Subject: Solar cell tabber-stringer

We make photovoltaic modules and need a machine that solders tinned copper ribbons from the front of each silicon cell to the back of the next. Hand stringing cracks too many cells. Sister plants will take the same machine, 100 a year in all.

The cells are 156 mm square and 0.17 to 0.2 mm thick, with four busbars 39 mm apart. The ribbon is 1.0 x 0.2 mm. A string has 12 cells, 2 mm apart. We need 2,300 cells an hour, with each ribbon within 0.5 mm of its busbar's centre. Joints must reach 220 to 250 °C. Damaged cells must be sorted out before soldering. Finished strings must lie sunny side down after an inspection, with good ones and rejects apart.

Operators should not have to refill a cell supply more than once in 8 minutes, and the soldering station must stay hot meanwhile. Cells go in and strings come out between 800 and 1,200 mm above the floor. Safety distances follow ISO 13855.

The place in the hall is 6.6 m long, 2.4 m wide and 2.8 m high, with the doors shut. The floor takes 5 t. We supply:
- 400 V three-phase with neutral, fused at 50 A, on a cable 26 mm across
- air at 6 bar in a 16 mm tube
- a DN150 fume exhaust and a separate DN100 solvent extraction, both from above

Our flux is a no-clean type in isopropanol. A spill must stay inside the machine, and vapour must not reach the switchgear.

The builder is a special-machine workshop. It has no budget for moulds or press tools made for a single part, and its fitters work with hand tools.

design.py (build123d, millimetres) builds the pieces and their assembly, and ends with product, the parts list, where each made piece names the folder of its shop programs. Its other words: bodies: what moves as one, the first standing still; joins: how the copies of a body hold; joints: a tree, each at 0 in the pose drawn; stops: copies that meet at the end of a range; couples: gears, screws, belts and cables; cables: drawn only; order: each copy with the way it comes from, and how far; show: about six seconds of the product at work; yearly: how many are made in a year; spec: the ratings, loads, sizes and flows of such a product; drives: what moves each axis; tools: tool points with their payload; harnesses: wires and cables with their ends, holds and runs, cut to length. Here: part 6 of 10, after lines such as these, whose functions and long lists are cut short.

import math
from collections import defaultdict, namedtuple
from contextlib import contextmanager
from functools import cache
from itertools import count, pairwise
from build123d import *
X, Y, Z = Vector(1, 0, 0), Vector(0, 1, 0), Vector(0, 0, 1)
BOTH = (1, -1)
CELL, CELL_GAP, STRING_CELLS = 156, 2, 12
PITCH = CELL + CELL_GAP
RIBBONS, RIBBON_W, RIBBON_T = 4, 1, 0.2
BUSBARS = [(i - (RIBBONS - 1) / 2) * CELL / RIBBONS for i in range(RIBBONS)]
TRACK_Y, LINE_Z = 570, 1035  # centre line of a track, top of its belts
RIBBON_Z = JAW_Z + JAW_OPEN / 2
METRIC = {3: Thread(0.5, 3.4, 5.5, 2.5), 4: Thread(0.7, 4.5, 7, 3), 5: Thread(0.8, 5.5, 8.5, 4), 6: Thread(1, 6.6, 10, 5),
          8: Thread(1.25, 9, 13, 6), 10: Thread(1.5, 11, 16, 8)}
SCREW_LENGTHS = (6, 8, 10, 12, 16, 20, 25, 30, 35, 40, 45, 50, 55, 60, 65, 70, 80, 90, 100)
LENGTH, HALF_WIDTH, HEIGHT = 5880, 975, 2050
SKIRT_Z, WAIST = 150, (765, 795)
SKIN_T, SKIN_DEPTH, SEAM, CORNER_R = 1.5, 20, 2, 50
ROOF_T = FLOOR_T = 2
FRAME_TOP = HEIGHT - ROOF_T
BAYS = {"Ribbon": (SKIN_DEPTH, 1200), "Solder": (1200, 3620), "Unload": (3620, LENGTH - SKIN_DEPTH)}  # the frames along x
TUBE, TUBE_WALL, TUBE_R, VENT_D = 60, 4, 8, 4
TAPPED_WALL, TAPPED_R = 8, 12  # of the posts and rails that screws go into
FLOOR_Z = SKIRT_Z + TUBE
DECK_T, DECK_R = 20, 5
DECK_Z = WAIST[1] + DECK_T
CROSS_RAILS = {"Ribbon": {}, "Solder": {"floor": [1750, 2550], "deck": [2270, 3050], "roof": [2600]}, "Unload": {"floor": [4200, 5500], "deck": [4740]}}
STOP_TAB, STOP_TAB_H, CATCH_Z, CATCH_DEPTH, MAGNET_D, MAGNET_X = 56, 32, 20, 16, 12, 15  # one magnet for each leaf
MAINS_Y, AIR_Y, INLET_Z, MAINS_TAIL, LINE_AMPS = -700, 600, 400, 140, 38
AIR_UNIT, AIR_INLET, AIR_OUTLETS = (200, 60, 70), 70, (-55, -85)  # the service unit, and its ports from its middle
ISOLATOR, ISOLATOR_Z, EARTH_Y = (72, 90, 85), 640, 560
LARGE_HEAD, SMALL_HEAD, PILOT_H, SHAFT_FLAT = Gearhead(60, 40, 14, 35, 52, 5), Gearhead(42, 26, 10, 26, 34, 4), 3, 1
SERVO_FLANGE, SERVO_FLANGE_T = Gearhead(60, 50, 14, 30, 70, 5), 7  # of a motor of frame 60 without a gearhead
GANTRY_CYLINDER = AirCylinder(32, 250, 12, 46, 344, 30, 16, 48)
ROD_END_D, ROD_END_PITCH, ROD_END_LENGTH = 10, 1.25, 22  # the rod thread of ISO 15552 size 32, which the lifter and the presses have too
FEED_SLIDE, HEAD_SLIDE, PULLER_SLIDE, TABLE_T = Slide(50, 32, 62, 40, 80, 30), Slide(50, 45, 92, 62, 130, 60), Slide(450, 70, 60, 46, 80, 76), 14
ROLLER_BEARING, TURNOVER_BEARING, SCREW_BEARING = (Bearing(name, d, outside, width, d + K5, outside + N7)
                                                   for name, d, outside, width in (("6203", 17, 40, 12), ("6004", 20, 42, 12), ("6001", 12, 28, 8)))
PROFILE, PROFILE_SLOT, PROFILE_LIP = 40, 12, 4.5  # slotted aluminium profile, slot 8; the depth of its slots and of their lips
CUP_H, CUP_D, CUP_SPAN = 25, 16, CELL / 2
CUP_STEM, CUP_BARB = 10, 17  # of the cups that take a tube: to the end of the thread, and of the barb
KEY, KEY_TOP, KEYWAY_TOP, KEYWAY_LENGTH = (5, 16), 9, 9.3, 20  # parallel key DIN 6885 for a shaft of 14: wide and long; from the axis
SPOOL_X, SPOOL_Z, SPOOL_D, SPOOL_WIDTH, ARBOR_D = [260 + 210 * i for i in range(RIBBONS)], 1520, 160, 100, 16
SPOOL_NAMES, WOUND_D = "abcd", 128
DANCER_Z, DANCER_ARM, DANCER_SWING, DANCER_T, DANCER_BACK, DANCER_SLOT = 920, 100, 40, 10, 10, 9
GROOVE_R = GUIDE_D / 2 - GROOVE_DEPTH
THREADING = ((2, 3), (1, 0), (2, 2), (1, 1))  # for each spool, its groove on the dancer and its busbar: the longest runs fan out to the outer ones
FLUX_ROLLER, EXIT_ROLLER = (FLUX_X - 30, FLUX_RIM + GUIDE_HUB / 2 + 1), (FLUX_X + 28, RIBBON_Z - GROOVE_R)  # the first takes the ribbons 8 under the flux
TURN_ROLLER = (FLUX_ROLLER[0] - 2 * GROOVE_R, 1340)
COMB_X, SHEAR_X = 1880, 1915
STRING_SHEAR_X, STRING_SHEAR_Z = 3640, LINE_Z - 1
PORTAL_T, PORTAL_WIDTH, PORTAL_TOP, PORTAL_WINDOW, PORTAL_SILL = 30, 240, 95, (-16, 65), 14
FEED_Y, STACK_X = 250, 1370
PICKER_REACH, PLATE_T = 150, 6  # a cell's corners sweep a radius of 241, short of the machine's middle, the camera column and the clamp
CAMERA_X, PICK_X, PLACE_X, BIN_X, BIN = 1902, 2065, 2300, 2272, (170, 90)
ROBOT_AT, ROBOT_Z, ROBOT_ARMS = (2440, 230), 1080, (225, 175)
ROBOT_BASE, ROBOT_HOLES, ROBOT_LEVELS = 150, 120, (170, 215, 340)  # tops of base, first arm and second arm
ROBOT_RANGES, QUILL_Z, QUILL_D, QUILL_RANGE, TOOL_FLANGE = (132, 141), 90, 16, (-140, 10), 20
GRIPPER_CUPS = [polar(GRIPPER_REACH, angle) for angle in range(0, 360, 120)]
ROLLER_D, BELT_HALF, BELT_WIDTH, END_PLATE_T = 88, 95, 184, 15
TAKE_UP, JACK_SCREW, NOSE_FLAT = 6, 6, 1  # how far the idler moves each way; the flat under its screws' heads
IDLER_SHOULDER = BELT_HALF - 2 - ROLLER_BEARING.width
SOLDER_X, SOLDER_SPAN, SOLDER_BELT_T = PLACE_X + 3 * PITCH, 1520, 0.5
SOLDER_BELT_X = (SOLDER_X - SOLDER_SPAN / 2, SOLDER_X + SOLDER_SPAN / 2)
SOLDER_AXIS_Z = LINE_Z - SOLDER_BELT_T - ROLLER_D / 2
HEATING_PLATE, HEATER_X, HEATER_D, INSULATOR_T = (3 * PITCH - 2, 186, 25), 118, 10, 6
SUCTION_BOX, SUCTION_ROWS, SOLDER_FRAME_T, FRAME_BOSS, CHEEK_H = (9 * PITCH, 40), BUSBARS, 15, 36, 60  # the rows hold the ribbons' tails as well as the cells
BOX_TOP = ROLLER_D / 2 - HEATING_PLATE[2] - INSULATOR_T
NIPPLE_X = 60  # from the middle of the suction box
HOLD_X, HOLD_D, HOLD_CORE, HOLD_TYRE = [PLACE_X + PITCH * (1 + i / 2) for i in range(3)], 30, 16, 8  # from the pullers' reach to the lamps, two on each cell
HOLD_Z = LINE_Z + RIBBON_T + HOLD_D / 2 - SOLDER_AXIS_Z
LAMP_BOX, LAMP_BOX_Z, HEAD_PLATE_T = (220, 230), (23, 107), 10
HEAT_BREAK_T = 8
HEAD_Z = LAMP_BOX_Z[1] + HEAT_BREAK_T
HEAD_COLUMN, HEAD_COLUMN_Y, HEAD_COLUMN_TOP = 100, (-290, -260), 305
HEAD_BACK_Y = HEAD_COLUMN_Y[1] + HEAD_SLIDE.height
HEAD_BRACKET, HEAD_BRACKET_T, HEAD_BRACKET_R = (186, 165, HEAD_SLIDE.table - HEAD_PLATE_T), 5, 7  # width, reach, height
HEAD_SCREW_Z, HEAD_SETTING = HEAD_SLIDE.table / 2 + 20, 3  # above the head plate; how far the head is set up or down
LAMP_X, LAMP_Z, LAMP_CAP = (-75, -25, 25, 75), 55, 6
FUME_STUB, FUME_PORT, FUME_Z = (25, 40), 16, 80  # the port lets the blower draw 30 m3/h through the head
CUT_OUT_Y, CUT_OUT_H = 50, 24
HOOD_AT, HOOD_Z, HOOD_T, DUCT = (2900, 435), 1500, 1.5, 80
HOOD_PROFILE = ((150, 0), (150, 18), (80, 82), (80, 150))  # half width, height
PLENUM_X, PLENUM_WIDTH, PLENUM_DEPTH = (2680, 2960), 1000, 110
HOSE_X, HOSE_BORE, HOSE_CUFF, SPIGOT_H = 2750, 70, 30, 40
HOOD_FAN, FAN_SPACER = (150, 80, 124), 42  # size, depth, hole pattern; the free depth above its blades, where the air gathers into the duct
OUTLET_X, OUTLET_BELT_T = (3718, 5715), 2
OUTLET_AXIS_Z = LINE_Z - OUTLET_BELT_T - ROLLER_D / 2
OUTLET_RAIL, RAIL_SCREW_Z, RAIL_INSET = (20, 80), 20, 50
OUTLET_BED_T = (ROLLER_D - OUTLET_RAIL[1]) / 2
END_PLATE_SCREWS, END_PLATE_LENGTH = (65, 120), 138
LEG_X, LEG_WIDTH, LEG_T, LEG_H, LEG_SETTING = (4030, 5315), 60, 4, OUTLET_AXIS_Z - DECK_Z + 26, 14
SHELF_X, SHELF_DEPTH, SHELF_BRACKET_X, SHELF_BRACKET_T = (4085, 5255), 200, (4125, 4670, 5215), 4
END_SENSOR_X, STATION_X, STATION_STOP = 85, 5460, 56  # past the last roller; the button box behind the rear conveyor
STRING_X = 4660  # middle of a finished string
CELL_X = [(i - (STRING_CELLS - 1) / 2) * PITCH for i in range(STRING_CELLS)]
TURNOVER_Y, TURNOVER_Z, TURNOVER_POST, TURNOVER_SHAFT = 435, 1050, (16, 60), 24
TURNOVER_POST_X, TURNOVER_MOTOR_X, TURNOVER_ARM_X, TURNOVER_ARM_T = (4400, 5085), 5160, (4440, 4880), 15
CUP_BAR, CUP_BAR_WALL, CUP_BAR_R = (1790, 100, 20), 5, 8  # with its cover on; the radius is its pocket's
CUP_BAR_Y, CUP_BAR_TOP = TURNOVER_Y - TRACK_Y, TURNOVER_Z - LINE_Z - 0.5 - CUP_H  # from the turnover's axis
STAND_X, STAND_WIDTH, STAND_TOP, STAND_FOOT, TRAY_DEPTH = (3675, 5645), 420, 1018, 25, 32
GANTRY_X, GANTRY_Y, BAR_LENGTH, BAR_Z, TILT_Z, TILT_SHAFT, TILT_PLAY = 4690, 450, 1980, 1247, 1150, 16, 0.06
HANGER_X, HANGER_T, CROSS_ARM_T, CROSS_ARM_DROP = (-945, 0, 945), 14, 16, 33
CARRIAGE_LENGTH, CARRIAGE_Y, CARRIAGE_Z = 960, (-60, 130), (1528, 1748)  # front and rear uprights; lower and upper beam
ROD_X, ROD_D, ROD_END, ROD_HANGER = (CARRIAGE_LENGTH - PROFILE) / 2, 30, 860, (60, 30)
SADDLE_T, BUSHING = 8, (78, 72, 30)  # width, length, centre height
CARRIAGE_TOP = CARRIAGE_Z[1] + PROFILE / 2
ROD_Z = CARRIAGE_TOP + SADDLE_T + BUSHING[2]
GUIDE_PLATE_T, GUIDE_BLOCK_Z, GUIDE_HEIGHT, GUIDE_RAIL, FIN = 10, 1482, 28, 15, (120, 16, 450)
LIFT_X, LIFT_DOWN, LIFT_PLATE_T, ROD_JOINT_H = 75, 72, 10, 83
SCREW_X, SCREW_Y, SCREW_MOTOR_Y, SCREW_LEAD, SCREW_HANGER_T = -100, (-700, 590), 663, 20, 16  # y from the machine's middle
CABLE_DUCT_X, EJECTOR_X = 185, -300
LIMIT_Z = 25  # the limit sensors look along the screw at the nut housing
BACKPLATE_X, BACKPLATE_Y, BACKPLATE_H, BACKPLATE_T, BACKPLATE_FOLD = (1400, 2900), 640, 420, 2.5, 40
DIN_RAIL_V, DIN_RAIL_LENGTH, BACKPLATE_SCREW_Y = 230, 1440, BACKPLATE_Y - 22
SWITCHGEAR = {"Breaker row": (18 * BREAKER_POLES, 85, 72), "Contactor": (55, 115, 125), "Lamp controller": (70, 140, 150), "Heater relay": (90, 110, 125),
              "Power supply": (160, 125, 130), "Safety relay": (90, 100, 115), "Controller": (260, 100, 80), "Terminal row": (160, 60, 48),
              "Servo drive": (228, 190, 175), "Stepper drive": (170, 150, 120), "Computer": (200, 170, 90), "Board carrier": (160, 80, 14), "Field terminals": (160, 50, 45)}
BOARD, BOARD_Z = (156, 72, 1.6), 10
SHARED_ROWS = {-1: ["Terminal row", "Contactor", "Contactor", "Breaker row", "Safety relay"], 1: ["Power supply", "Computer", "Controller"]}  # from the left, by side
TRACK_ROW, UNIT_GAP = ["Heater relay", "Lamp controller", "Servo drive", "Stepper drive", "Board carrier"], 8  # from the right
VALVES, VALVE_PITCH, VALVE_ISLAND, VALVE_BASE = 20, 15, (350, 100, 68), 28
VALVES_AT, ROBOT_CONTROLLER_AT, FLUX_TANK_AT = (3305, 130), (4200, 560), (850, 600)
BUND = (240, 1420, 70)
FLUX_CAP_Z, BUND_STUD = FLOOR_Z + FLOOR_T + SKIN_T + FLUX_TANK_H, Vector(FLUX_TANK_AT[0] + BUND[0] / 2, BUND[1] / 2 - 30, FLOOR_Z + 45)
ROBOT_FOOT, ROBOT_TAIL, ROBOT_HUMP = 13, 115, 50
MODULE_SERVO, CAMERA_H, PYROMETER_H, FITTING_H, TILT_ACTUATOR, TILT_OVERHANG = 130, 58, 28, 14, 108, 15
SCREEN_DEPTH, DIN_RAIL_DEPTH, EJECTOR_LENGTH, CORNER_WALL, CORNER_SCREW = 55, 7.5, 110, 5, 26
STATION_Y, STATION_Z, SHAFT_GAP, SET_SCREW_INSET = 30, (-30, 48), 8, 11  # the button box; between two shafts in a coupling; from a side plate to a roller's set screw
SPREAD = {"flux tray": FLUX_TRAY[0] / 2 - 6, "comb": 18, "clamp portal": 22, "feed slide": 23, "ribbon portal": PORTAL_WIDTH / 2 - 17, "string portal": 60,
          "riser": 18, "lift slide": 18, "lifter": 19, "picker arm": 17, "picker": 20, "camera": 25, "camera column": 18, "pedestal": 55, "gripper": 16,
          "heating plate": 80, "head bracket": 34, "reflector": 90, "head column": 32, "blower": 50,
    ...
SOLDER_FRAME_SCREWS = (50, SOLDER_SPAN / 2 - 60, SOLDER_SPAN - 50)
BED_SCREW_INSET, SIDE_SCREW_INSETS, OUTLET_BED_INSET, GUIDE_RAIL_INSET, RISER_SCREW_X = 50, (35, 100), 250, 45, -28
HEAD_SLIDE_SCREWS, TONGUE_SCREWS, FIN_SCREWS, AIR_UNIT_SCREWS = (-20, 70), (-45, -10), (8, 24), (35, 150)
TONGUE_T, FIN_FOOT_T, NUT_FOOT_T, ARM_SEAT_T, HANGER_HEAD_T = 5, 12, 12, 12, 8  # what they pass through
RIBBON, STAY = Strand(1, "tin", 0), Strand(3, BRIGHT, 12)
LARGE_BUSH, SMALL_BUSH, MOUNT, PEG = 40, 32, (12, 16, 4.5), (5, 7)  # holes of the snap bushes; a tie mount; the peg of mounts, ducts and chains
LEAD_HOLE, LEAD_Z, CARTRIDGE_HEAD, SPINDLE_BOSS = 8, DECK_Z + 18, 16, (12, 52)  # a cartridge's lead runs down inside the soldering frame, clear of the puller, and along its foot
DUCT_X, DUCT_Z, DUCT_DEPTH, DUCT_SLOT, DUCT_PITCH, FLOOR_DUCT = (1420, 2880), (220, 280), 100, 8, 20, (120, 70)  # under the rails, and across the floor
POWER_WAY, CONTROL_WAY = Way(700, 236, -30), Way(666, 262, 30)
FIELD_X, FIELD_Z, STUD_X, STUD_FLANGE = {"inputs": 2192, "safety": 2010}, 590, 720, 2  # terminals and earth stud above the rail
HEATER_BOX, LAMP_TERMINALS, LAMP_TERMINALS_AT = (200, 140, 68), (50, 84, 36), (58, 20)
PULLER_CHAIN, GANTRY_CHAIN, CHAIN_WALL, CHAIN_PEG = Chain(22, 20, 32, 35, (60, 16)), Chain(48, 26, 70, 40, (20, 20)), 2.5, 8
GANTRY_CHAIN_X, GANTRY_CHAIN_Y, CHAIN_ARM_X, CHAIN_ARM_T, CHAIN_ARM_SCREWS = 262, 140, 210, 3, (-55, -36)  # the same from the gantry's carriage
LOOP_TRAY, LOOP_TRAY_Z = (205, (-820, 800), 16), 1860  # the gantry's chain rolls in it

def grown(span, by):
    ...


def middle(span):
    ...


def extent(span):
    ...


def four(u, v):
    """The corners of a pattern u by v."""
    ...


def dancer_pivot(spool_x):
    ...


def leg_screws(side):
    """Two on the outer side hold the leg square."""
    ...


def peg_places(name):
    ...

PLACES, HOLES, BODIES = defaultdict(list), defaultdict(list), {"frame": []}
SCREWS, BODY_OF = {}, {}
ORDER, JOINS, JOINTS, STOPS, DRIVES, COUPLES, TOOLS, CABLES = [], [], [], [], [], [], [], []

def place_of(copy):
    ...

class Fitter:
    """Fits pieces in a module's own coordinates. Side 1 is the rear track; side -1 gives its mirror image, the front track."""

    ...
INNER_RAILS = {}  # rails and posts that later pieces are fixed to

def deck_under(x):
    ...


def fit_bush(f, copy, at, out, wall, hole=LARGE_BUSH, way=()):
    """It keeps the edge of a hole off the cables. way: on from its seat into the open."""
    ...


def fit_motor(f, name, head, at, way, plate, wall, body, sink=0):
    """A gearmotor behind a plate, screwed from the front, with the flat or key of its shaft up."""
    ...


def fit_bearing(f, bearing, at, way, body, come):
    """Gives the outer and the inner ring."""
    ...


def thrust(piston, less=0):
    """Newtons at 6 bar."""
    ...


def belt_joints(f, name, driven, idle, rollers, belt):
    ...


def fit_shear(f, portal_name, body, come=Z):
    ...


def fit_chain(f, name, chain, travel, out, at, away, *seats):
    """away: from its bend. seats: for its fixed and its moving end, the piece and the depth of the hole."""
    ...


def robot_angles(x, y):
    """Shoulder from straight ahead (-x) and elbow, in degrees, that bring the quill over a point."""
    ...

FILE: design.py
def fit_robot(track):
    f, (shoulder, elbow), foot = track.at((*ROBOT_AT, ROBOT_Z), 180), robot_angles(PICK_X, FEED_Y), DECK_Z - ROBOT_Z
    holes = four(ROBOT_HOLES, ROBOT_HOLES)
    over = f.put("Pedestal", foot * Z)
    f.deck_screws(10, [(SPREAD["pedestal"] * s, 0) for s in BOTH], over)
    first = f.at((0, 0, 0), shoulder)
    second = first.at(ROBOT_ARMS[0] * X, elbow)
    wrist = second.at(ROBOT_ARMS[1] * X, -shoulder - elbow)
    links = f.step([f.place("Robot base"), first.place("Robot first arm", body="robot shoulder"), second.place("Robot second arm", body="robot elbow"),
                    wrist.place("Robot quill", body="robot quill"), wrist.place("Robot flange", QUILL_Z * Z, body="robot wrist")])
    f.screws(8, [(u, v, 0) for u, v in holes], -Z, ROBOT_FOOT, links[0], over)
    face = QUILL_Z - TOOL_FLANGE
    plate = wrist.put("Gripper plate", face * Z, body="robot wrist", come=-Z, travel=20)
    wrist.screws(4, [(SPREAD["gripper"] * s, 0, face) for s in BOTH], Z, PLATE_T, plate, links[4])
    wrist.screw_in("Barbed cup", [(u, v, face - PLATE_T) for u, v in GRIPPER_CUPS], -Z, plate, PLATE_T, reach=CUP_BARB)
    f.joint("robot shoulder", "hinge", "frame", ROBOT_LEVELS[0] * Z, Z, [round(s * ROBOT_RANGES[0] - shoulder, 1) for s in (-1, 1)])
    second.joint("robot elbow", "hinge", "robot shoulder", ROBOT_LEVELS[1] * Z, Z, [round(s * ROBOT_RANGES[1] - elbow, 1) for s in (-1, 1)])
    wrist.joint("robot quill", "slide", "robot elbow", ROBOT_LEVELS[1] * Z, Z, QUILL_RANGE, links[2:4])
    wrist.joint("robot wrist", "hinge", "robot quill", QUILL_Z * Z, Z, (-360, 360))
    for i, (name, rated, peak, speed) in enumerate((("shoulder", 28, 80, 400), ("elbow", 14, 40, 600), ("quill", 100, 300, 1100), ("wrist", 2.5, 7, 2600))):
        f.drive("robot " + name, links[i:i + 2], rated, peak, speed, brake=name == "quill")
    wrist.tool(plate, Z * (face - PLATE_T - CUP_H), 3)


def fit_idler(f, body, at):
    """The roller runs on two bearings, located between the shoulders of its axle and its own."""
    with f.bench(body, Y, 240) as b:
        axle = b.put("Idler axle", at, Y)
        near = b.unit("Outer ring 6203", "Inner ring 6203", at - IDLER_SHOULDER * Y, -Y, body, "frame", come=-Y)
        roller = b.put("Idler roller", at, Y, Z, body, come=Y, travel=220)
        far = b.unit("Outer ring 6203", "Inner ring 6203", at + IDLER_SHOULDER * Y, Y, body, "frame", come=Y)
        for outer, inner in (near, far):
            b.join(outer, roller, "press")
            b.join(inner, axle, "press")
    return roller, axle


def fit_jack_screw(f, axle, at, side, out, nose, plate):
    """Through the plate's nose and across the axle. out: away from the drive roller."""
    r, centre = ROLLER_BEARING.journal / 2, at + side * Y * (BELT_HALF + END_PLATE_T / 2)
    length = next(n for n in SCREW_LENGTHS if n >= nose + r)
    f.hole(plate, centre + out * nose, -out, METRIC[JACK_SCREW].clear, nose - r)
    f.hole(axle, centre + r * X, -X, JACK_SCREW, 2 * r, "tap")
    f.step(f.screw("Cap screw", JACK_SCREW, length, centre + out * nose, -out, axle), out, length + 2)


def fit_rollers(f, body, driven, idle, motor_plate, wall):
    """From the inner side outward. Gives the rollers, the outer ring of the drive roller's bearing, and the idler's axle."""
    motor = fit_motor(f, "Belt servo", LARGE_HEAD, driven - Y * (BELT_HALF + wall), Y, motor_plate, wall, body, sink=LARGE_HEAD.screw)
    roller = f.put("Drive roller", driven, Y, Z, body, come=Y, travel=220)
    f.set_screw(6, 30, driven + Vector(0, SET_SCREW_INSET - BELT_HALF, KEY_TOP), -Z, ROLLER_D / 2 - KEY_TOP, roller)
    outer, inner = fit_bearing(f, ROLLER_BEARING, driven + Y * BELT_HALF, Y, body, Y)
    f.join(inner, roller, "press")
    idler, axle = fit_idler(f, body + " idler", idle)
    f.drive(body, motor, 22, 44, 900)
    return [roller, idler], outer, axle


def fit_solder_belt(track):
    f, span = track.at((SOLDER_BELT_X[0], TRACK_Y, SOLDER_AXIS_Z)), SOLDER_SPAN
    centre, (length, width, t) = SOLDER_X - SOLDER_BELT_X[0], HEATING_PLATE
    box_screws = [Vector(centre + 4 * PITCH * i, 0, BOX_TOP - SUCTION_BOX[1] / 2) for i in (-1, 0, 1)]
    with f.bench("soldering table") as b:
        frame = b.put("Solder frame", -Y * (BELT_HALF + SOLDER_FRAME_T / 2))
        box = b.put("Suction box", (centre, 0, BOX_TOP), even="x", come=Y)
        b.screws(8, [p - Y * BELT_HALF for p in box_screws[::2]], Y, SOLDER_FRAME_T, frame, box)
        port = box_screws[1] + Vector(NIPPLE_X, -BELT_HALF - SOLDER_FRAME_T)
        b.hole(frame, port, Y, 25, SOLDER_FRAME_T)
        b.screw_in("Suction nipple", [port], -Y, box, SOLDER_FRAME_T + 30)
        insulator = b.put("Insulator", (centre, 0, BOX_TOP))
        for x in (centre + 3 * PITCH * i for i in (-1, 0, 1)):
            plate = b.put("Heating plate", (x, 0, ROLLER_D / 2), even="x")
            b.screws(6, [(x, SPREAD["heating plate"] * s, BOX_TOP) for s in BOTH], -Z, t + INSULATOR_T - 10, [plate, insulator], box, sink=10)
            b.screw_in("Cartridge heater", [(x + s * HEATER_X, -width / 2, ROLLER_D / 2 - t / 2) for s in BOTH], -Y, plate, 12, -Z)
        foot = Vector(centre, -BELT_HALF, LEAD_Z - SOLDER_AXIS_Z)
        terminals = b.put("Heater box", foot, even="x", come=Y)
        b.screws(5, [foot + s * SPREAD["heater box"] * X for s in BOTH], Y, SOLDER_FRAME_T, frame, terminals)
        rollers, ring, axle = fit_rollers(b, "solder belt", span * X, Vector(), frame, SOLDER_FRAME_T)
        cheek = b.put("Solder cheek", (centre, BELT_HALF, 0), even="z", come=Y, press=ring)
        b.screws(8, [p + Y * BELT_HALF for p in box_screws[::2]], -Y, END_PLATE_T, cheek, box)
        belt_joints(b, "solder belt", span * X, Vector(), rollers, b.put("Solder belt", come=Y, travel=220))
        b.screw_in("Hold down roller", [(x - SOLDER_BELT_X[0], -BELT_HALF, HOLD_Z) for x in HOLD_X], Y, frame, SOLDER_FRAME_T)
        fit_jack_screw(b, axle, Vector(), -1, -X, FRAME_BOSS, frame)
        fit_jack_screw(b, axle, Vector(), 1, -X, CHEEK_H / 2 - NOSE_FLAT, cheek)
    f.deck_screws(8, [(x, -BELT_HALF - SOLDER_FRAME_T / 2) for x in SOLDER_FRAME_SCREWS], frame)


def fit_lamp_head(track):
    f, body, roof = track.at((SOLDER_X, TRACK_Y, LINE_Z)), "lamp head", HEAD_Z
    seat = Vector(0, HEAD_COLUMN_Y[1], roof + HEAD_SLIDE.table / 2)
    with f.bench(body) as b:
        plate = b.put("Head plate", roof * Z, body=body, even="x")
        bracket = b.put("Head bracket", (0, HEAD_BACK_Y, roof + HEAD_PLATE_T), body=body, even="x", weld=plate)
        slide = b.unit("Head slide", "Head slide table", seat, Y, "frame", body, x=Z, come=-Y)
        b.screws(6, [(SPREAD["head bracket"] * s, HEAD_BACK_Y, roof + HEAD_PLATE_T + HEAD_SCREW_Z) for s in BOTH], -Y, HEAD_BRACKET_T, bracket, slide[1])
        column = b.put("Head column", middle(HEAD_COLUMN_Y) * Y, come=-Y)
        b.screws(8, [seat + z * Z for z in HEAD_SLIDE_SCREWS], Y, extent(HEAD_COLUMN_Y), column, slide[0])
        eye = LAMP_BOX_Z[1] * Z
        spacer = b.put("Heat break", eye, body=body, come=-Z)
        with b.bench("lamp box", -Z, 60) as c:
            box = c.put("Reflector", eye, body=body)
            c.put_all("Finger spring", [s * CELL / RIBBONS * Y for s in BOTH], body=body, come=-Z, weld=box)
            c.put("Fume stub", (LAMP_BOX[0] / 2, 0, FUME_Z), X, Z, body, come=X, weld=box)
        b.screws(5, [(SPREAD["reflector"] * s, 0, roof) for s in BOTH], Z, SKIN_T + HEAT_BREAK_T, [box, spacer], plate)
        b.put_all("Infrared lamp", [(x, 0, LAMP_Z) for x in LAMP_X], Y, body=body, come=Y, travel=250, snap=box)
        b.hole(box, eye, -Z, 12, SKIN_T)
        b.screw_in("Lamp terminals", [(*LAMP_TERMINALS_AT, roof + HEAD_PLATE_T)], Z, plate, HEAD_PLATE_T, f.side * X)
        b.screw_in("Pyrometer", [(roof + HEAD_PLATE_T) * Z], Z, plate, HEAD_PLATE_T)
        b.screw_in("Lamp cut-out", [(0, -CUT_OUT_Y, roof + HEAD_PLATE_T)], Z, plate, HEAD_PLATE_T, reach=HEAD_PLATE_T + HEAT_BREAK_T)
    f.deck_screws(10, [(SPREAD["head column"] * s, middle(HEAD_COLUMN_Y)) for s in BOTH], column)
    f.joint(body, "slide", "frame", seat, Z, (0, HEAD_SLIDE.stroke), slide)
    f.drive(body, slide, 2 * thrust(25), 2 * thrust(25), 250, brake=True)


def fit_extraction(f, roof):
    floor, neck, hoods = FRAME_TOP - PLENUM_DEPTH, HOOD_Z + HOOD_PROFILE[-1][1], {}
    f.put("Exhaust spigot", (middle(PLENUM_X), 0, HEIGHT), weld=roof)
    plenum = f.put("Plenum", (middle(PLENUM_X), 0, floor), come=-Z, weld=roof)
    f.put("Hose spigot", (HOSE_X, 0, floor), come=-Z, weld=plenum)
    for s in BOTH:
        x, y = HOOD_AT[0], s * HOOD_AT[1]
        duct = f.put("Hood duct", (x, y, neck + HOOD_T), come=-Z, weld=plenum)
        hoods[y] = f.put("Fume hood", (x, y, neck + HOOD_T), come=-Z, weld=duct)
    for y, hood in hoods.items():
        fan = f.put("Hood fan", (x, y, neck), come=-Z, travel=200)
        f.screws(4, [(x + u, y + v, neck) for u, v in four(HOOD_FAN[2], HOOD_FAN[2])[::3]], -Z, HOOD_T, hood, fan, kind="Button screw")


def fit_blower(f):
    plate = deck_under(HOSE_X)
    f.hole(plate, (HOSE_X, 0, DECK_Z), -Z, HOSE_BORE + 2, DECK_T)
    blower = f.put("Blower", (HOSE_X, 0, WAIST[1]), come=[-200 * Z, -1300 * Y])
    f.screws(8, [Vector(HOSE_X, 0, WAIST[1]) + SPREAD["blower"] * s * (X + Y) for s in BOTH], -Z, DECK_T, plate, blower, bite=10)


def fit_exhaust_hose(f):
    """Its cuffs are pushed tight over the blower's outlet and the plenum's spigot."""
    clips = [f.put("Hose clip", (HOSE_X, 0, z), x=-X, come=come, travel=400) for z, come in zip(grown((DECK_Z, FRAME_TOP - PLENUM_DEPTH), -5 - HOSE_CUFF / 2), (Z, -Z))]
    hose = f.lay("Exhaust hose", (HOSE_X, 0, DECK_Z + 5), "threaded")  # squeezed short between the spigots, and let out
    f.join(hose, ["Blower-1", "Hose spigot-1"], "press")
    f.join(clips, hose, "clamp")


THROUGH_THE_END = [150 * Z, 2300 * X]


def fit_outlet(track):
    f, span, body = track.at((OUTLET_X[0], TRACK_Y, OUTLET_AXIS_Z)), extent(OUTLET_X), "outlet belt"
    start, end, top, plate_y = Vector(), span * X, OUTLET_RAIL[1] / 2, Y * (BELT_HALF + END_PLATE_T / 2)
    with f.bench("outlet conveyor", THROUGH_THE_END) as b:
        bed, rails, legs = b.put("Outlet bed", (span / 2, 0, ROLLER_D / 2)), {}, []

        def plate(name, at, s, **joins):
            inward = 1 if at is start else -1
            copy = b.put(name, at + s * BELT_HALF * Y, s * Y, inward * X, come=s * Y, **joins)
            seats = [(at.X + inward * x, s * BELT_HALF, k * f.side * RAIL_SCREW_Z) for x in END_PLATE_SCREWS for k in BOTH]
            b.screws(6, seats if name in ("Bearing plate", "Take up plate") else seats[::3], -s * Y, END_PLATE_T, copy, rails[s])
            return copy

        for s, name in zip(BOTH, ("Outer outlet rail", "Inner outlet rail")):
            rails[s] = b.put(name, (span / 2, s * BELT_HALF, 0), X, s * Y, come=-Z)
            b.screws(4, [(x, s * SPREAD["outlet bed"], top) for x in grown((0, span), -OUTLET_BED_INSET)], -Z, OUTLET_BED_T, bed, rails[s], kind="Flat screw")
        take_up = plate("Take up plate", end, -1)
        rollers, ring, axle = fit_rollers(b, body, start, end, plate("Motor plate", start, -1), END_PLATE_T)
        plate("Bearing plate", start, 1, press=ring)
        last = plate("Sensor plate", end, 1)
        belt_joints(b, body, start, end, rollers, b.put("Outlet belt", come=Y, travel=220))
        for s, copy in zip(BOTH, (last, take_up)):
            fit_jack_screw(b, axle, end, s, X, top - NOSE_FLAT, copy)
        for x in (x - OUTLET_X[0] for x in LEG_X):
            legs.append(b.put("Conveyor leg", (x, 0, DECK_Z - OUTLET_AXIS_Z), even="x", come=-Z, travel=90))
            for s in BOTH:
                b.screws(6, [(x + u, s * BELT_HALF, 0) for u in leg_screws(s)], -s * Y, LEG_T, legs[-1], rails[s])
        tongue = b.put("Sensor tongue", end + Z * (top + TONGUE_T / 2), even="z")
        b.screws(4, [end + plate_y + Vector(x, 0, top) for x in TONGUE_SCREWS], -Z, TONGUE_T, tongue, last)
        b.screw_in("End sensor", [end + Vector(END_SENSOR_X, 0, top)], -Z, tongue, TONGUE_T)
    for x, leg in zip(LEG_X, legs):
        f.screws(8, [(x - OUTLET_X[0], 0, DECK_Z - OUTLET_AXIS_Z)], -Z, LEG_T, leg, deck_under(x), come=[30 * Z, LEG_WIDTH * X, 200 * Y, 300 * Z])
    return rails[1]


def fit_shelf(f, rail):
    top = OUTLET_RAIL[1] / 2
    with f.bench("shelf", [40 * Z, 500 * Y]) as b:
        shelf = b.put("Shelf", (middle(SHELF_X), SHELF_DEPTH / 2 + 2, top))
        brackets = b.put_all("Shelf bracket", [(x, 0, top) for x in SHELF_BRACKET_X], even="x", come=-Z, weld=shelf)
    for x, bracket in zip(SHELF_BRACKET_X, brackets):
        f.screws(6, [(x, 0, s * RAIL_SCREW_Z) for s in BOTH], -Y, SHELF_BRACKET_T, bracket, rail, come=[240 * Y, 150 * Z])


def fit_button_box(f, rail):
    box = f.put("Button box", STATION_X * X, travel=100)
    f.screws(6, [(STATION_X + SPREAD["button box"] * s, 0, RAIL_SCREW_Z) for s in BOTH], -Y, 3, box, rail, bite=12)
    f.put("Stop button", (STATION_X + STATION_STOP, STATION_Y, STATION_Z[1]), clamp=box)


def fit_string_shear(track):
    """It stands over the deck rail, so its screws go in from above."""
    f = track.at((STRING_SHEAR_X, TRACK_Y, STRING_SHEAR_Z))
    frame = fit_shear(f, "String portal", "string shear", THROUGH_THE_END)
    f.screws(6, [(0, SPREAD["string portal"] * s, DECK_Z - STRING_SHEAR_Z) for s in BOTH], -Z, PORTAL_SILL, frame, deck_under(STRING_SHEAR_X))

def fit_turnover(track):
    f, body, t = track.at((0, TURNOVER_Y, TURNOVER_Z)), "turnover", TURNOVER_POST[0]
    seat, posts = CUP_BAR_TOP - CUP_BAR[2], []
    with f.bench(body, [150 * Z, -20 * Y, 2300 * X]) as b:
        shaft = b.put("Turnover shaft", X * (TURNOVER_POST_X[0] + t / 2), X, Y, body)
        arms = b.put_all("Turnover arm", [x * X for x in TURNOVER_ARM_X], body=body, even="x", come=-X, travel=520)
        r = TURNOVER_SHAFT / 2 - SHAFT_FLAT
        for x, arm in zip(TURNOVER_ARM_X, arms):
            b.set_screw(6, 8, (x, r, 0), -Y, 20 - r, arm)
        for x, inward in zip(TURNOVER_POST_X, (X, -X)):
            outer, inner = fit_bearing(b, TURNOVER_BEARING, x * X + inward * t / 2, -inward, body, -inward)
            b.join(inner, shaft, "press")
            posts.append(b.put("Bearing post", x * X, x=inward, come=-inward, press=outer))
        link = b.put("Turnover coupling", X * (TURNOVER_MOTOR_X - LARGE_HEAD.reach - SHAFT_GAP / 2), -X, body=body, come=X, clamp=shaft)
        with b.bench("turnover drive", X) as c:
            posts.append(c.put("Motor post", X * (TURNOVER_MOTOR_X - t / 2)))
            motor = fit_motor(c, "Turnover motor", LARGE_HEAD, TURNOVER_MOTOR_X * X, -X, posts[-1], t, body, sink=LARGE_HEAD.screw)
        b.join(link, motor[1], "clamp")
        bar = b.put("Cup bar", (STRING_X, CUP_BAR_Y, CUP_BAR_TOP), body=body)
        cover = b.put("Bar cover", (STRING_X, CUP_BAR_Y, CUP_BAR_TOP), body=body, glue=bar)
        for x, arm in zip(TURNOVER_ARM_X, arms):
            b.screws(5, [(x, CUP_BAR_Y + SPREAD["cup bar"] * s, seat) for s in BOTH], Z, ARM_SEAT_T, arm, bar, bite=CUP_BAR_WALL)
        b.screw_in("Suction cup", [(STRING_X + x, CUP_BAR_Y + s * CUP_SPAN / 2, CUP_BAR_TOP) for x in CELL_X for s in BOTH], Z, cover, CUP_BAR_WALL)
        b.screw_in("Hose fitting", [(STRING_X, CUP_BAR_Y, seat)], -Z, bar, CUP_BAR_WALL)
    for x, post in zip((*TURNOVER_POST_X, TURNOVER_MOTOR_X - t / 2), posts):
        f.deck_screws(6, [(x, SPREAD["turnover post"] * s) for s in BOTH], post)
    f.joint(body, "hinge", "frame", STRING_X * X, -X, (0, 180), after={"traverse": -GANTRY_Y})
    f.drive(body, motor, 18, 27, 120, brake=True)
    f.tool(bar, (STRING_X, CUP_BAR_Y, CUP_BAR_TOP + CUP_H), 0.2)


def fit_trays(f):
    stand = f.put("Tray stand", (middle(STAND_X), 0, STAND_TOP), come=THROUGH_THE_END)
    f.screws(6, [(middle(STAND_X) + x, y, DECK_Z) for x, y in four(2 * SPREAD["tray stand"], STAND_WIDTH + STAND_FOOT)[::3]], -Z, SKIN_T, stand, deck_under(STRING_X), kind="Button screw")
    f.put_all("String tray", [(middle(STAND_X), s * STAND_WIDTH / 4, STAND_TOP) for s in BOTH], come=THROUGH_THE_END, rests=stand)


def fit_carriage(f):
    """The frame of slotted profile. Gives its lower and upper beam, and its ties by side."""
    body, (front, rear), half = "traverse", CARRIAGE_Y, PROFILE / 2
    in_slot, through = {"slot": PROFILE_SLOT, "bite": 12}, {"sink": PROFILE_SLOT, "bite": 16}
    beams = [f.put("Carriage lower beam", (0, front, CARRIAGE_Z[0]), X, body=body)]
    uprights = f.put_all("Front upright", [(s * ROD_X, front, middle(CARRIAGE_Z)) for s in BOTH], body=body)
    beams.append(f.put("Carriage upper beam", (0, front, CARRIAGE_Z[1]), X, body=body))
    ties = {}
    for s, upright in zip(BOTH, uprights):
        ties[s] = []
        for up, z, beam, name in zip((Z, -Z), CARRIAGE_Z, beams, ("Carriage lower tie", "Carriage upper tie")):
            corner = Vector(s * (ROD_X - half), front, z) + up * half
            bracket = f.put("Corner bracket", corner, up, -s * X, body, come=-Y)
            f.screws(6, [corner - s * X * CORNER_SCREW], -up, CORNER_WALL, bracket, beam, come=[70 * up], **in_slot)
            f.screws(6, [corner + up * CORNER_SCREW], s * X, CORNER_WALL, bracket, upright, come=[-70 * s * X], **in_slot)
            ties[s].append(f.put(name, (s * ROD_X, middle(CARRIAGE_Y) + half, z), Y, body=body, come=Y))
            f.screws(8, [(s * ROD_X, front + half, z)], Y, PROFILE - PROFILE_SLOT, beam, ties[s][-1], **through)
        post = f.put("Rear upright", (s * ROD_X, rear, middle(CARRIAGE_Z)), body=body, come=Y)
        for up, z, tie in zip((Z, -Z), CARRIAGE_Z, ties[s]):
            f.screws(8, [Vector(s * ROD_X, rear, z) + up * half], up, PROFILE - PROFILE_SLOT, tie, post, **through)
    ejector = f.put("Ejector", (EJECTOR_X, front, CARRIAGE_Z[0] - half), body=body, come=-Z)
    f.screws(6, [(EJECTOR_X + SPREAD["ejector"] * s, front, CARRIAGE_Z[0] - half) for s in BOTH], Z, 6, ejector, beams[0], sink=20, **in_slot)
    duct = f.put("Cable duct", (CABLE_DUCT_X, front + PROFILE, middle(CARRIAGE_Z)), body=body, come=Y)
    for z, beam in zip(CARRIAGE_Z, beams):
        f.screws(6, [(CABLE_DUCT_X, front + half, z)], -Y, 2, duct, beam, sink=38, **in_slot)
    return beams, ties


def fit_traverse(f, beam, ties):
    """Rods, bushings and ball screw. Gives each hanger with its place and its roof rail."""
    body, front, hangers = "traverse", CARRIAGE_Y[0], []
    machine, travel = f.at(-GANTRY_Y * Y), (-TRACK_Y - GANTRY_Y, TRACK_Y - GANTRY_Y)
    for s, rail in zip(BOTH, INNER_RAILS["Unload", "rods"]):
        with f.bench(f"saddle {'right' if s > 0 else 'left'}") as b:
            saddle, bushings = b.put("Saddle", (s * ROD_X, middle(CARRIAGE_Y), CARRIAGE_TOP), body=body), []
            for y in CARRIAGE_Y:
                bushings.append(b.put("Linear bushing", (s * ROD_X, y, CARRIAGE_TOP + SADDLE_T), body=body))
                b.screws(8, [(s * ROD_X + SPREAD["bushing"] * k, y + math.copysign(SPREAD["bushing"], y), CARRIAGE_TOP + SADDLE_T) for k in BOTH], Z, SADDLE_T, saddle, bushings[-1])
        f.screws(6, [(s * ROD_X, middle(CARRIAGE_Y) + SPREAD["saddle"] * k, CARRIAGE_TOP) for k in BOTH], -Z, SADDLE_T, saddle, ties[s][1], slot=PROFILE_SLOT, bite=12)
        guide = machine.put("Guide rod", (s * ROD_X, 0, ROD_Z), Y, come=-Y, travel=600)
        if s > 0:
            stops = [(f.put("Stop collar", (ROD_X, y + reach + k * BUSHING[1] / 2, ROD_Z), k * Y, come=k * Y, travel=220, clamp=guide), bushing)
                     for k, y, reach, bushing in zip((-1, 1), CARRIAGE_Y, travel, bushings)]
        for k in BOTH:
            at = Vector(s * ROD_X, k * (ROD_END - ROD_HANGER[1] / 2), ROD_Z)
            hangers.append((machine.put("Rod hanger", at, x=k * X, come=k * Y), at, rail))
    axis, rail = Vector(SCREW_X, 0, ROD_Z), INNER_RAILS["Unload", "screw"]
    housing = f.put("Nut housing", axis + front * Y, body=body)
    f.screws(6, [(SCREW_X + SPREAD["nut housing"] * s, front, CARRIAGE_TOP) for s in BOTH], -Z, NUT_FOOT_T, housing, beam, slot=PROFILE_SLOT, bite=12)
    face = axis + Y * (front + PROFILE / 2)
    screw, nut = f.step([machine.place("Traverse screw", axis, Y, body="traverse screw"), f.place("Traverse nut", face, Y, body=body)], Y, 1200)
    f.screws(5, [face + SPREAD["ball nut"] * s * X for s in BOTH], -Y, 10, nut, housing)
    for k, y in zip((-1, 1), SCREW_Y):
        outer, inner = fit_bearing(machine, SCREW_BEARING, axis + Y * (y - k * SCREW_HANGER_T / 2), k * Y, "traverse screw", k * Y)
        f.join(inner, screw, "press")
        hangers.append((machine.put("Screw hanger", axis + y * Y, x=k * X, come=k * Y, press=outer), axis + y * Y, rail))
        machine.screw_in("End sensor", [axis + Vector(0, y + k * SCREW_HANGER_T / 2, LIMIT_Z)], k * Y, hangers[-1][0], SCREW_HANGER_T)
    link = machine.put("Screw coupling", axis + Y * (SCREW_MOTOR_Y - SERVO_FLANGE.reach - SHAFT_GAP / 2), -Y, body="traverse screw", come=Y, clamp=screw)
    at = axis + Y * (SCREW_MOTOR_Y - SCREW_HANGER_T / 2)
    with machine.bench("traverse drive", Y) as b:
        hangers.append((b.put("Motor hanger", at), at, rail))
        seat, corner = axis + SCREW_MOTOR_Y * Y, (X + Z).normalized() * SERVO_FLANGE.circle / 2
        motor = b.unit("Traverse servo", "Traverse servo shaft", seat, -Y, "frame", "traverse screw", x=Z, come=Y)
        b.screws(SERVO_FLANGE.screw, [seat + s * corner for s in BOTH], -Y, SERVO_FLANGE_T, motor[0], hangers[-1][0])
    f.join(link, motor[1], "clamp")
    f.joint(body, "slide", "frame", (0, 0, ROD_Z), Y, travel, stops, flexes="Gantry chain-1")
    f.joint("traverse screw", "hinge", "frame", axis, Y)
    COUPLES.append({"follows": "traverse screw", "drive": body, "ratio": -360 / SCREW_LEAD, "between": [screw, nut], "unit": True})
    f.drive(body, motor, 350, 1050, 400)
    return hangers


def fit_gantry_lift(f, beam, ties):
    """Guides, fins and cylinder. Gives the fins and the rod's joint."""
    body, top, fins = "gantry lift", BAR_Z + PROFILE / 2, []
    for s in BOTH:
        side = s * CARRIAGE_LENGTH / 2
        seat = side + s * (GUIDE_PLATE_T + GUIDE_HEIGHT)
        plate = f.put("Guide plate", (side + s * GUIDE_PLATE_T / 2, 0, GUIDE_BLOCK_Z), body="traverse", come=s * X)
        for z, tie in zip(CARRIAGE_Z, ties[s]):
            f.screws(6, [(side, 20, z)], -s * X, GUIDE_PLATE_T, plate, tie, slot=PROFILE_SLOT, bite=12)
        with f.bench(f"fin {'right' if s > 0 else 'left'}", s * X, 60) as b:
            rail, runner = b.unit("Guide rail", "Guide block", (seat, 0, top), Z, body, "traverse", Z * (GUIDE_BLOCK_Z - top), -s * X)
            fins.append(b.put("Lift fin", (seat, 0, top), x=s * X, body=body, come=s * X))
            b.screws(4, [(seat, 0, top + z) for z in grown((0, FIN[2]), -GUIDE_RAIL_INSET)], s * X, GUIDE_RAIL - 5, rail, fins[-1], sink=5)
        f.screws(4, [(side + s * GUIDE_PLATE_T, SPREAD["guide block"] * k, GUIDE_BLOCK_Z + SPREAD["guide block"] * k) for k in BOTH], s * X, GUIDE_PLATE_T, plate, runner)
    foot = Vector(LIFT_X, 0, CARRIAGE_Z[0] + PROFILE / 2)
    plate = f.put("Cylinder plate", foot, body="traverse", come=-Y, travel=150)
    f.screws(6, [foot + Vector(SPREAD["cylinder plate"] * s, CARRIAGE_Y[0], 0) for s in BOTH], -Z, LIFT_PLATE_T, plate, beam, slot=PROFILE_SLOT, bite=12)
    up = GANTRY_CYLINDER.stroke - LIFT_DOWN
    cylinder = f.unit("Lift cylinder", "Lift cylinder rod", foot + LIFT_PLATE_T * Z, -Z, "traverse", body, -up * Z, travel=300)
    f.screws(6, [foot + LIFT_PLATE_T * Z + SPREAD["lift cylinder"] * s * (X + Y) for s in BOTH], Z, LIFT_PLATE_T, plate, cylinder[0])
    joint = f.put("Rod joint", (LIFT_X, 0, top), body=body, come=-Z)
    f.hole(joint, (LIFT_X, 0, top + ROD_JOINT_H), -Z, ROD_END_D, ROD_END_LENGTH - 1, "tap", ROD_END_PITCH)
    # The servo stops it at the turnover's cups, and higher for each string that lies in the tray
    f.joint(body, "slide", "traverse", (LIFT_X, 0, top), Z, (-LIFT_DOWN, up), cylinder, after={"traverse": STAND_WIDTH / 4 - GANTRY_Y})
    f.drive(body, cylinder, 340, 1000, 180, brake=True)
    return fins, joint


def fit_suction_bar(f):
    """The tilt shaft with its cups, threaded through three hangers under the bar."""
    lift, tilt, under = "gantry lift", "viewing tilt", BAR_Z - PROFILE / 2
    shaft, hangers = f.put("Tilt shaft", TILT_Z * Z, X, body=tilt), {}

    def hang(x, come):
        bush = f.put("Shaft bush", (x, 0, TILT_Z), X, body=lift, come=come, travel=1000 - abs(x))
        hangers[x] = f.put("Shaft hanger", (x, 0, TILT_Z), body=lift, come=come, travel=1020 - abs(x), press=bush)

    hang(0, X)
    for s in BOTH:
        spots = [x for x in CELL_X if s * x > 0]
        for x, arm in zip(spots, f.put_all("Cross arm", [(x, 0, TILT_Z) for x in spots], body=tilt, come=s * X, travel=920, glue=shaft)):
            f.hole(shaft, (x, 0, TILT_Z + TILT_SHAFT / 2), -Z, 5.1, 3)
            f.screw_in("Hose fitting", [(x, 0, TILT_Z + 14)], Z, arm, 7)
            f.screw_in("Barbed cup", [(x, k * CUP_SPAN / 2, TILT_Z - CROSS_ARM_DROP) for k in BOTH], -Z, arm, CUP_STEM, reach=CUP_BARB)
        hang(s * HANGER_X[-1], s * X)
    face = Vector(HANGER_X[-1] + HANGER_T / 2, 0, TILT_Z)
    f.put("Swivel fitting", (-face.X - TILT_OVERHANG, 0, TILT_Z), -X, body=tilt, come=-X, press=shaft)
    actuator = f.unit("Tilt actuator", "Tilt actuator rotor", face, -X, lift, tilt, come=X)
    f.join(actuator[1], shaft, "press")
    f.screws(4, [face + SPREAD["tilt actuator"] * s * (Y + Z) for s in BOTH], X, HANGER_T, hangers[HANGER_X[-1]], actuator[0])
    bar = f.put("Suction bar", BAR_Z * Z, X, body=lift)
    for x, copy in hangers.items():
        f.screws(6, [(x + SPREAD["shaft hanger"] * s, 0, under) for s in BOTH], Z, HANGER_HEAD_T, copy, bar, slot=PROFILE_SLOT, bite=12)
    for s in BOTH:
        f.put("Profile cap", (s * BAR_LENGTH / 2, 0, BAR_Z), s * X, body=lift, come=s * X, press=bar)
    f.joint(tilt, "hinge", lift, TILT_Z * Z, -X, (0, 90), after={lift: 100})
    f.drive(tilt, actuator, 2.3, 2.3, 120)
    f.tool(shaft, Z * (TILT_Z - CROSS_ARM_DROP - CUP_H), 0.2)
    return bar


def fit_gantry(shared):
    """Gives the fins and the rod's joint, which take the suction bar."""
    f = shared.at((GANTRY_X, GANTRY_Y, 0))
    with f.bench("gantry", [-204 * Z, 1800 * X]) as b:
        (lower, upper), ties = fit_carriage(b)
        fins, joint = fit_gantry_lift(b, lower, ties)
        hangers = fit_traverse(b, upper, ties)
    for copy, at, rail in hangers:
        wall, spread = (TUBE_WALL, SPREAD["rod hanger"]) if "Rod" in copy else (TAPPED_WALL, SPREAD["screw hanger"])
        shared.screws(8, [(GANTRY_X + at.X + spread * s, at.Y, FRAME_TOP - TUBE) for s in BOTH], -Z, wall, rail, copy, sink=TUBE - wall)
    foot = Vector(CHAIN_ARM_X, 0, CARRIAGE_TOP)
    arm = f.put("Chain arm", foot, body="traverse", travel=300)
    f.screws(6, [foot + Vector(x, CARRIAGE_Y[0]) for x in CHAIN_ARM_SCREWS], -Z, CHAIN_ARM_T, arm, upper, slot=PROFILE_SLOT, bite=12)
    fit_chain(shared, "Gantry chain", GANTRY_CHAIN, 2 * TRACK_Y, TRACK_Y - GANTRY_Y, Vector(GANTRY_X + GANTRY_CHAIN_X, TRACK_Y + GANTRY_CHAIN_Y, LOOP_TRAY_Z + SKIN_T), -Y,
              ("Loop tray-1", SKIN_T), (arm, CHAIN_ARM_T))
    return fins, joint


def hang_suction_bar(shared, fins, joint):
    f, top = shared.at((GANTRY_X, GANTRY_Y, 0)), BAR_Z + PROFILE / 2
    with shared.at((STRING_X, GANTRY_Y, 0)).bench("suction bar", [-5 * Z, 2300 * X]) as b:
        bar = fit_suction_bar(b)
    for s, fin in zip(BOTH, fins):
        seat = CARRIAGE_LENGTH / 2 + GUIDE_PLATE_T + GUIDE_HEIGHT
        f.screws(6, [(s * (seat + FIN[0] - x), 0, top) for x in FIN_SCREWS], -Z, FIN_FOOT_T, fin, bar, slot=PROFILE_SLOT, bite=12)
    f.screws(6, [(LIFT_X + SPREAD["rod joint"] * s, 0, top) for s in BOTH], -Z, 10, joint, bar, slot=PROFILE_SLOT, bite=12)


ON_RAIL = defaultdict(list)  # the units' copies, by side and name
OVER_THE_TABS = (STOP_TAB_H + 5) * Z


def fit_pegged(f, name, at, out, along, sheet, t, come):
    for u, _ in peg_places(name):
        f.hole(sheet, Vector(at) + along * u, -out, PEG[0], t)
    return f.put(name, at, out, along, come=come, press=sheet)


def fit_backplate(f, side):
    out, foot = side * Y, FLOOR_Z + FLOOR_T
    at = Vector(middle(BACKPLATE_X), side * BACKPLATE_Y, foot)
    rail_at = at + DIN_RAIL_V * Z
    with f.bench(f"{'drive' if side > 0 else 'power'} backplate", [OVER_THE_TABS, 600 * out]) as b:
        plate = b.put("Backplate", at, out, -side * X)
        rail = b.put("DIN rail", rail_at, out, -side * X, come=out, weld=plate)  # spot welds all along in place of a row of screws
        for row, way in ((SHARED_ROWS[side], X), (TRACK_ROW, -X)):
            edge = rail_at + out * DIN_RAIL_DEPTH - way * (DIN_RAIL_LENGTH / 2 - UNIT_GAP)
            for name in row:
                seat = edge + way * SWITCHGEAR[name][0] / 2
                ON_RAIL[side, name].append(b.put(name, seat, out, -side * X, come=out, snap=rail))
                edge += way * (SWITCHGEAR[name][0] + UNIT_GAP)
        b.put("Interface board", seat + out * BOARD_Z, out, -side * X, come=out, snap=ON_RAIL[side, "Board carrier"])
        b.put("Earth stud", (at.X + side * STUD_X, at.Y, FIELD_Z), out, come=out, weld=plate)
        for name, x in FIELD_X.items():
            ON_RAIL[side, name].append(fit_pegged(b, "Field terminals", (x, at.Y, FIELD_Z), out, -side * X, plate, BACKPLATE_T, out))
        duct = fit_pegged(b, "Wiring duct", (at.X, at.Y, middle(DUCT_Z)), out, -side * X, plate, BACKPLATE_T, out)
        for way in (POWER_WAY, CONTROL_WAY):
            hole = Vector(at.X + way.crossing, at.Y, middle(DUCT_Z))
            b.hole(duct, hole, out, LARGE_BUSH + 1, 2)
            fit_bush(b, plate, hole - out * BACKPLATE_T, -out, BACKPLATE_T)
    for x, rail in zip(CROSS_RAILS["Solder"]["floor"], INNER_RAILS["Solder", "floor"]):
        f.screws(8, [(x, side * BACKPLATE_SCREW_Y, FLOOR_Z)], -Z, FLOOR_T + BACKPLATE_T, [plate, "Solder floor-1"], rail, bite=TAPPED_WALL, come=[18 * Z, -100 * out, 425 * Z])


def fit_bund(f):
    """Both tracks share it."""
    with f.bench("bund", [OVER_THE_TABS, 1800 * Y]) as b:
        bund = b.put("Flux bund", (FLUX_TANK_AT[0], 0, FLOOR_Z + FLOOR_T), rests="Ribbon floor-1")
        b.put("Earth stud", FRONT.point(BUND_STUD), X, come=X, weld=bund)


def fit_bin(f):
    """For the bad cells of both tracks."""
    f.put("Reject bin", (BIN_X, 0, DECK_Z), rests=deck_under(BIN_X))


def fit_track_services(f):
    valves = f.put("Valve island", (*VALVES_AT, DECK_Z))
    f.deck_screws(6, [(VALVES_AT[0] + s * (VALVE_ISLAND[0] / 2 - 12), VALVES_AT[1]) for s in BOTH], valves)
    f.put("Robot controller", (*ROBOT_CONTROLLER_AT, FLOOR_Z + FLOOR_T), even="x", come=[OVER_THE_TABS, 700 * Y], rests="Unload floor-1")
    f.put("Flux tank", (*FLUX_TANK_AT, FLOOR_Z + FLOOR_T + SKIN_T), come=[(BUND[2] + 5) * Z, 700 * Y], rests="Flux bund-1")


def fit_inlets(f):
    panel = "Inlet panel-1"
    f.hole(panel, (0, MAINS_Y, INLET_Z), X, 40, SKIN_T)
    f.put("Mains gland", (0, MAINS_Y, INLET_Z), -X, come=-X, clamp=panel)
    switch = f.put("Isolator", (0, MAINS_Y, ISOLATOR_Z), -X, -Y, come=-X, travel=100, snap=panel)
    f.screws(5, [(0, MAINS_Y + SPREAD["isolator"] * s, ISOLATOR_Z) for s in BOTH], -X, SKIN_T, panel, switch, bite=6, kind="Button screw")
    f.hole(panel, (0, AIR_Y, INLET_Z), X, 28, SKIN_T)
    unit = f.put("Air service unit", (SKIN_T, AIR_Y + AIR_INLET, INLET_Z), -X, -Y, come=[200 * X, 600 * Y])
    f.screws(6, [(SKIN_T, AIR_Y + y, INLET_Z) for y in AIR_UNIT_SCREWS], X, SKIN_T, panel, unit, kind="Button screw")


def earth_point(bay):
    """A bare spot under its first deck rail."""
    return Vector(BAYS[bay][0] + TUBE / 2, EARTH_Y, WAIST[1] - TUBE)


def fit_earth_screws(f):
    for bay in BAYS:  # the toothed washer is left undrawn
        f.screws(6, [earth_point(bay)], Z, 0, [], INNER_RAILS[bay, "earth"], bite=12, kind="Button screw", come=[-150 * Z, 100 * X, 500 * Y])


def run_ribbons(f):
    r = GROOVE_R + RIBBON.d / 2

    def over(centre, y, angle, turn):
        (u, v), (du, dv) = polar(r, angle), polar(1, angle + 90 * turn)
        return "frame", (centre[0] + u, y, centre[1] + v), (du, 0, dv)

    def wrap(centre, y, start, end):
        return [over(centre, y, start + (end - start) * i / 5, math.copysign(1, end - start)) for i in range(6)]

    for x, (groove, busbar) in zip(SPOOL_X, THREADING):
        first, y = TRACK_Y + BUSBARS[groove] + DANCER_T, TRACK_Y + BUSBARS[busbar]
        u, v = polar(DANCER_ARM, -DANCER_SWING / 2)
        dancer = (dancer_pivot(x).X + u, DANCER_Z + v)
        dx, dz = (b - a for a, b in zip(dancer, TURN_ROLLER))
        rise = math.degrees(math.atan2(dz, dx) + math.asin(2 * r / math.hypot(dx, dz)))
        body = "dancer " + SPOOL_NAMES[SPOOL_X.index(x)]
        du, dv = (b - a for a, b in zip(FLUX_ROLLER, EXIT_ROLLER))
        climb = math.degrees(math.atan2(dv, du) + math.asin(2 * r / math.hypot(du, dv)))
        f.cable(RIBBON, [("frame", (x + WOUND_D / 2, (TRACK_Y + first) / 2, SPOOL_Z), -Z), *[(body, *point[1:]) for point in wrap(dancer, first, 180, 270 + rise)],
                         *wrap(TURN_ROLLER, y, 90 + rise, 0), *wrap(FLUX_ROLLER, y, 180, 270 + climb), *wrap(EXIT_ROLLER, y, 90 + climb, 90),
                         ("frame", (SHEAR_X, y, RIBBON_Z + 0.5), X)])


HARNESSES, GIVEN_OUT = [], defaultdict(count)  # terminals, valves and inputs that are in use
BEFORE_WIRING, AFTER_WIRING = [], []  # steps: the mounts that are pressed in first, and the grommets that close on the cables
FITTER, WIRERS = Fitter(steps=BEFORE_WIRING), (Fitter(1, " 1", steps=BEFORE_WIRING), Fitter(-1, " 2", steps=BEFORE_WIRING))
REAR, FRONT = WIRERS
Stop = namedtuple("Stop", "at way rise straight")  # an end or hold; rise: from the face that a bundle is tied to; straight: before the first bend


def on(copy, at):
    """A point of a piece, in the product's frame."""
    return (place_of(copy) * Location(Vector(at))).position


def near(f, piece, at):
    """The copy of a piece that stands nearest to a point."""
    if piece in BODY_OF:
        return piece
    return f"{piece}-{1 + min(range(len(PLACES[piece])), key=lambda i: (PLACES[piece][i].position - f.point(at)).length)}"


def step_of(copy, steps=ORDER):
    """The steps among which a copy is put."""
    for i, step in enumerate(steps):
        if found := (steps, i) if copy in step.get("put", ()) else step_of(copy, step.get("steps", ())):
            return found


def on_rail(side, unit):
    """A track's own unit, or the one that both share."""
    return (ON_RAIL.get((side, unit)) or ON_RAIL[-side, unit])[0]


def size_of(copy):
    return SWITCHGEAR[copy.rpartition("-")[0]]


def track_of(point):
    return WIRERS[point.Y < 0]


def toward(a, b):
    return 1 if b > a else -1


def pins_of(cable):
    return cable.cores.count(",") + 1


def bundle(members):
    """Across, for the cables of a run."""
    sizes = [each.d for each in members]
    return sum(sizes) if len(sizes) < 3 else 1.2 * math.hypot(*sizes)


def lead_out(at, way, straight, corner, bend):
    """The corners that take a cable along its plug's or tie's axis, and on to the next corner."""
    along = (corner - at).dot(way)
    if along > 10 and (corner - at - way * along).length < min(16, along / 3):
        return [at + way * along]
    reach = bend / 2
    for _ in range(5):
        turn = math.radians(way.get_angle(corner - at - way * reach))
        reach = straight + bend * math.tan(min(turn, 2) / 2)
    return [at + way * reach, corner]


def rounded(corners, bend, straights):
    """Points along a way whose corners are bent to a radius, and its length."""
    corners = [a for a, b in pairwise(corners) if (b - a).length > 0.5] + corners[-1:]
    legs = [b - a for a, b in pairwise(corners)]
    turns = [math.radians(a.get_angle(b)) for a, b in pairwise(legs)]
    wanted = [straights[0], *[bend * math.tan(turn / 2) for turn in turns], straights[1]]
    shares = [min(1, leg.length / max(a + b, 0.1)) for leg, (a, b) in zip(legs, pairwise(wanted))]
    points, length = [], sum(leg.length for leg in legs)
    for corner, (a, b), turn, setback, share in zip(corners[1:], pairwise(legs), turns, wanted[1:], pairwise(shares)):
        if turn > 0.03:
            setback *= min(share)
            radius, a, b = setback / math.tan(turn / 2), a.normalized(), b.normalized()
            points += [corner - a * setback, corner + (b - a).normalized() * radius * (1 / math.cos(turn / 2) - 1), corner + b * setback]
            length -= 2 * setback - radius * turn
    kept = corners[:1]
    for point in points:
        if min((point - kept[-1]).length, (point - corners[-1]).length) > 6:
            kept.append(point)
    return kept[1:], length
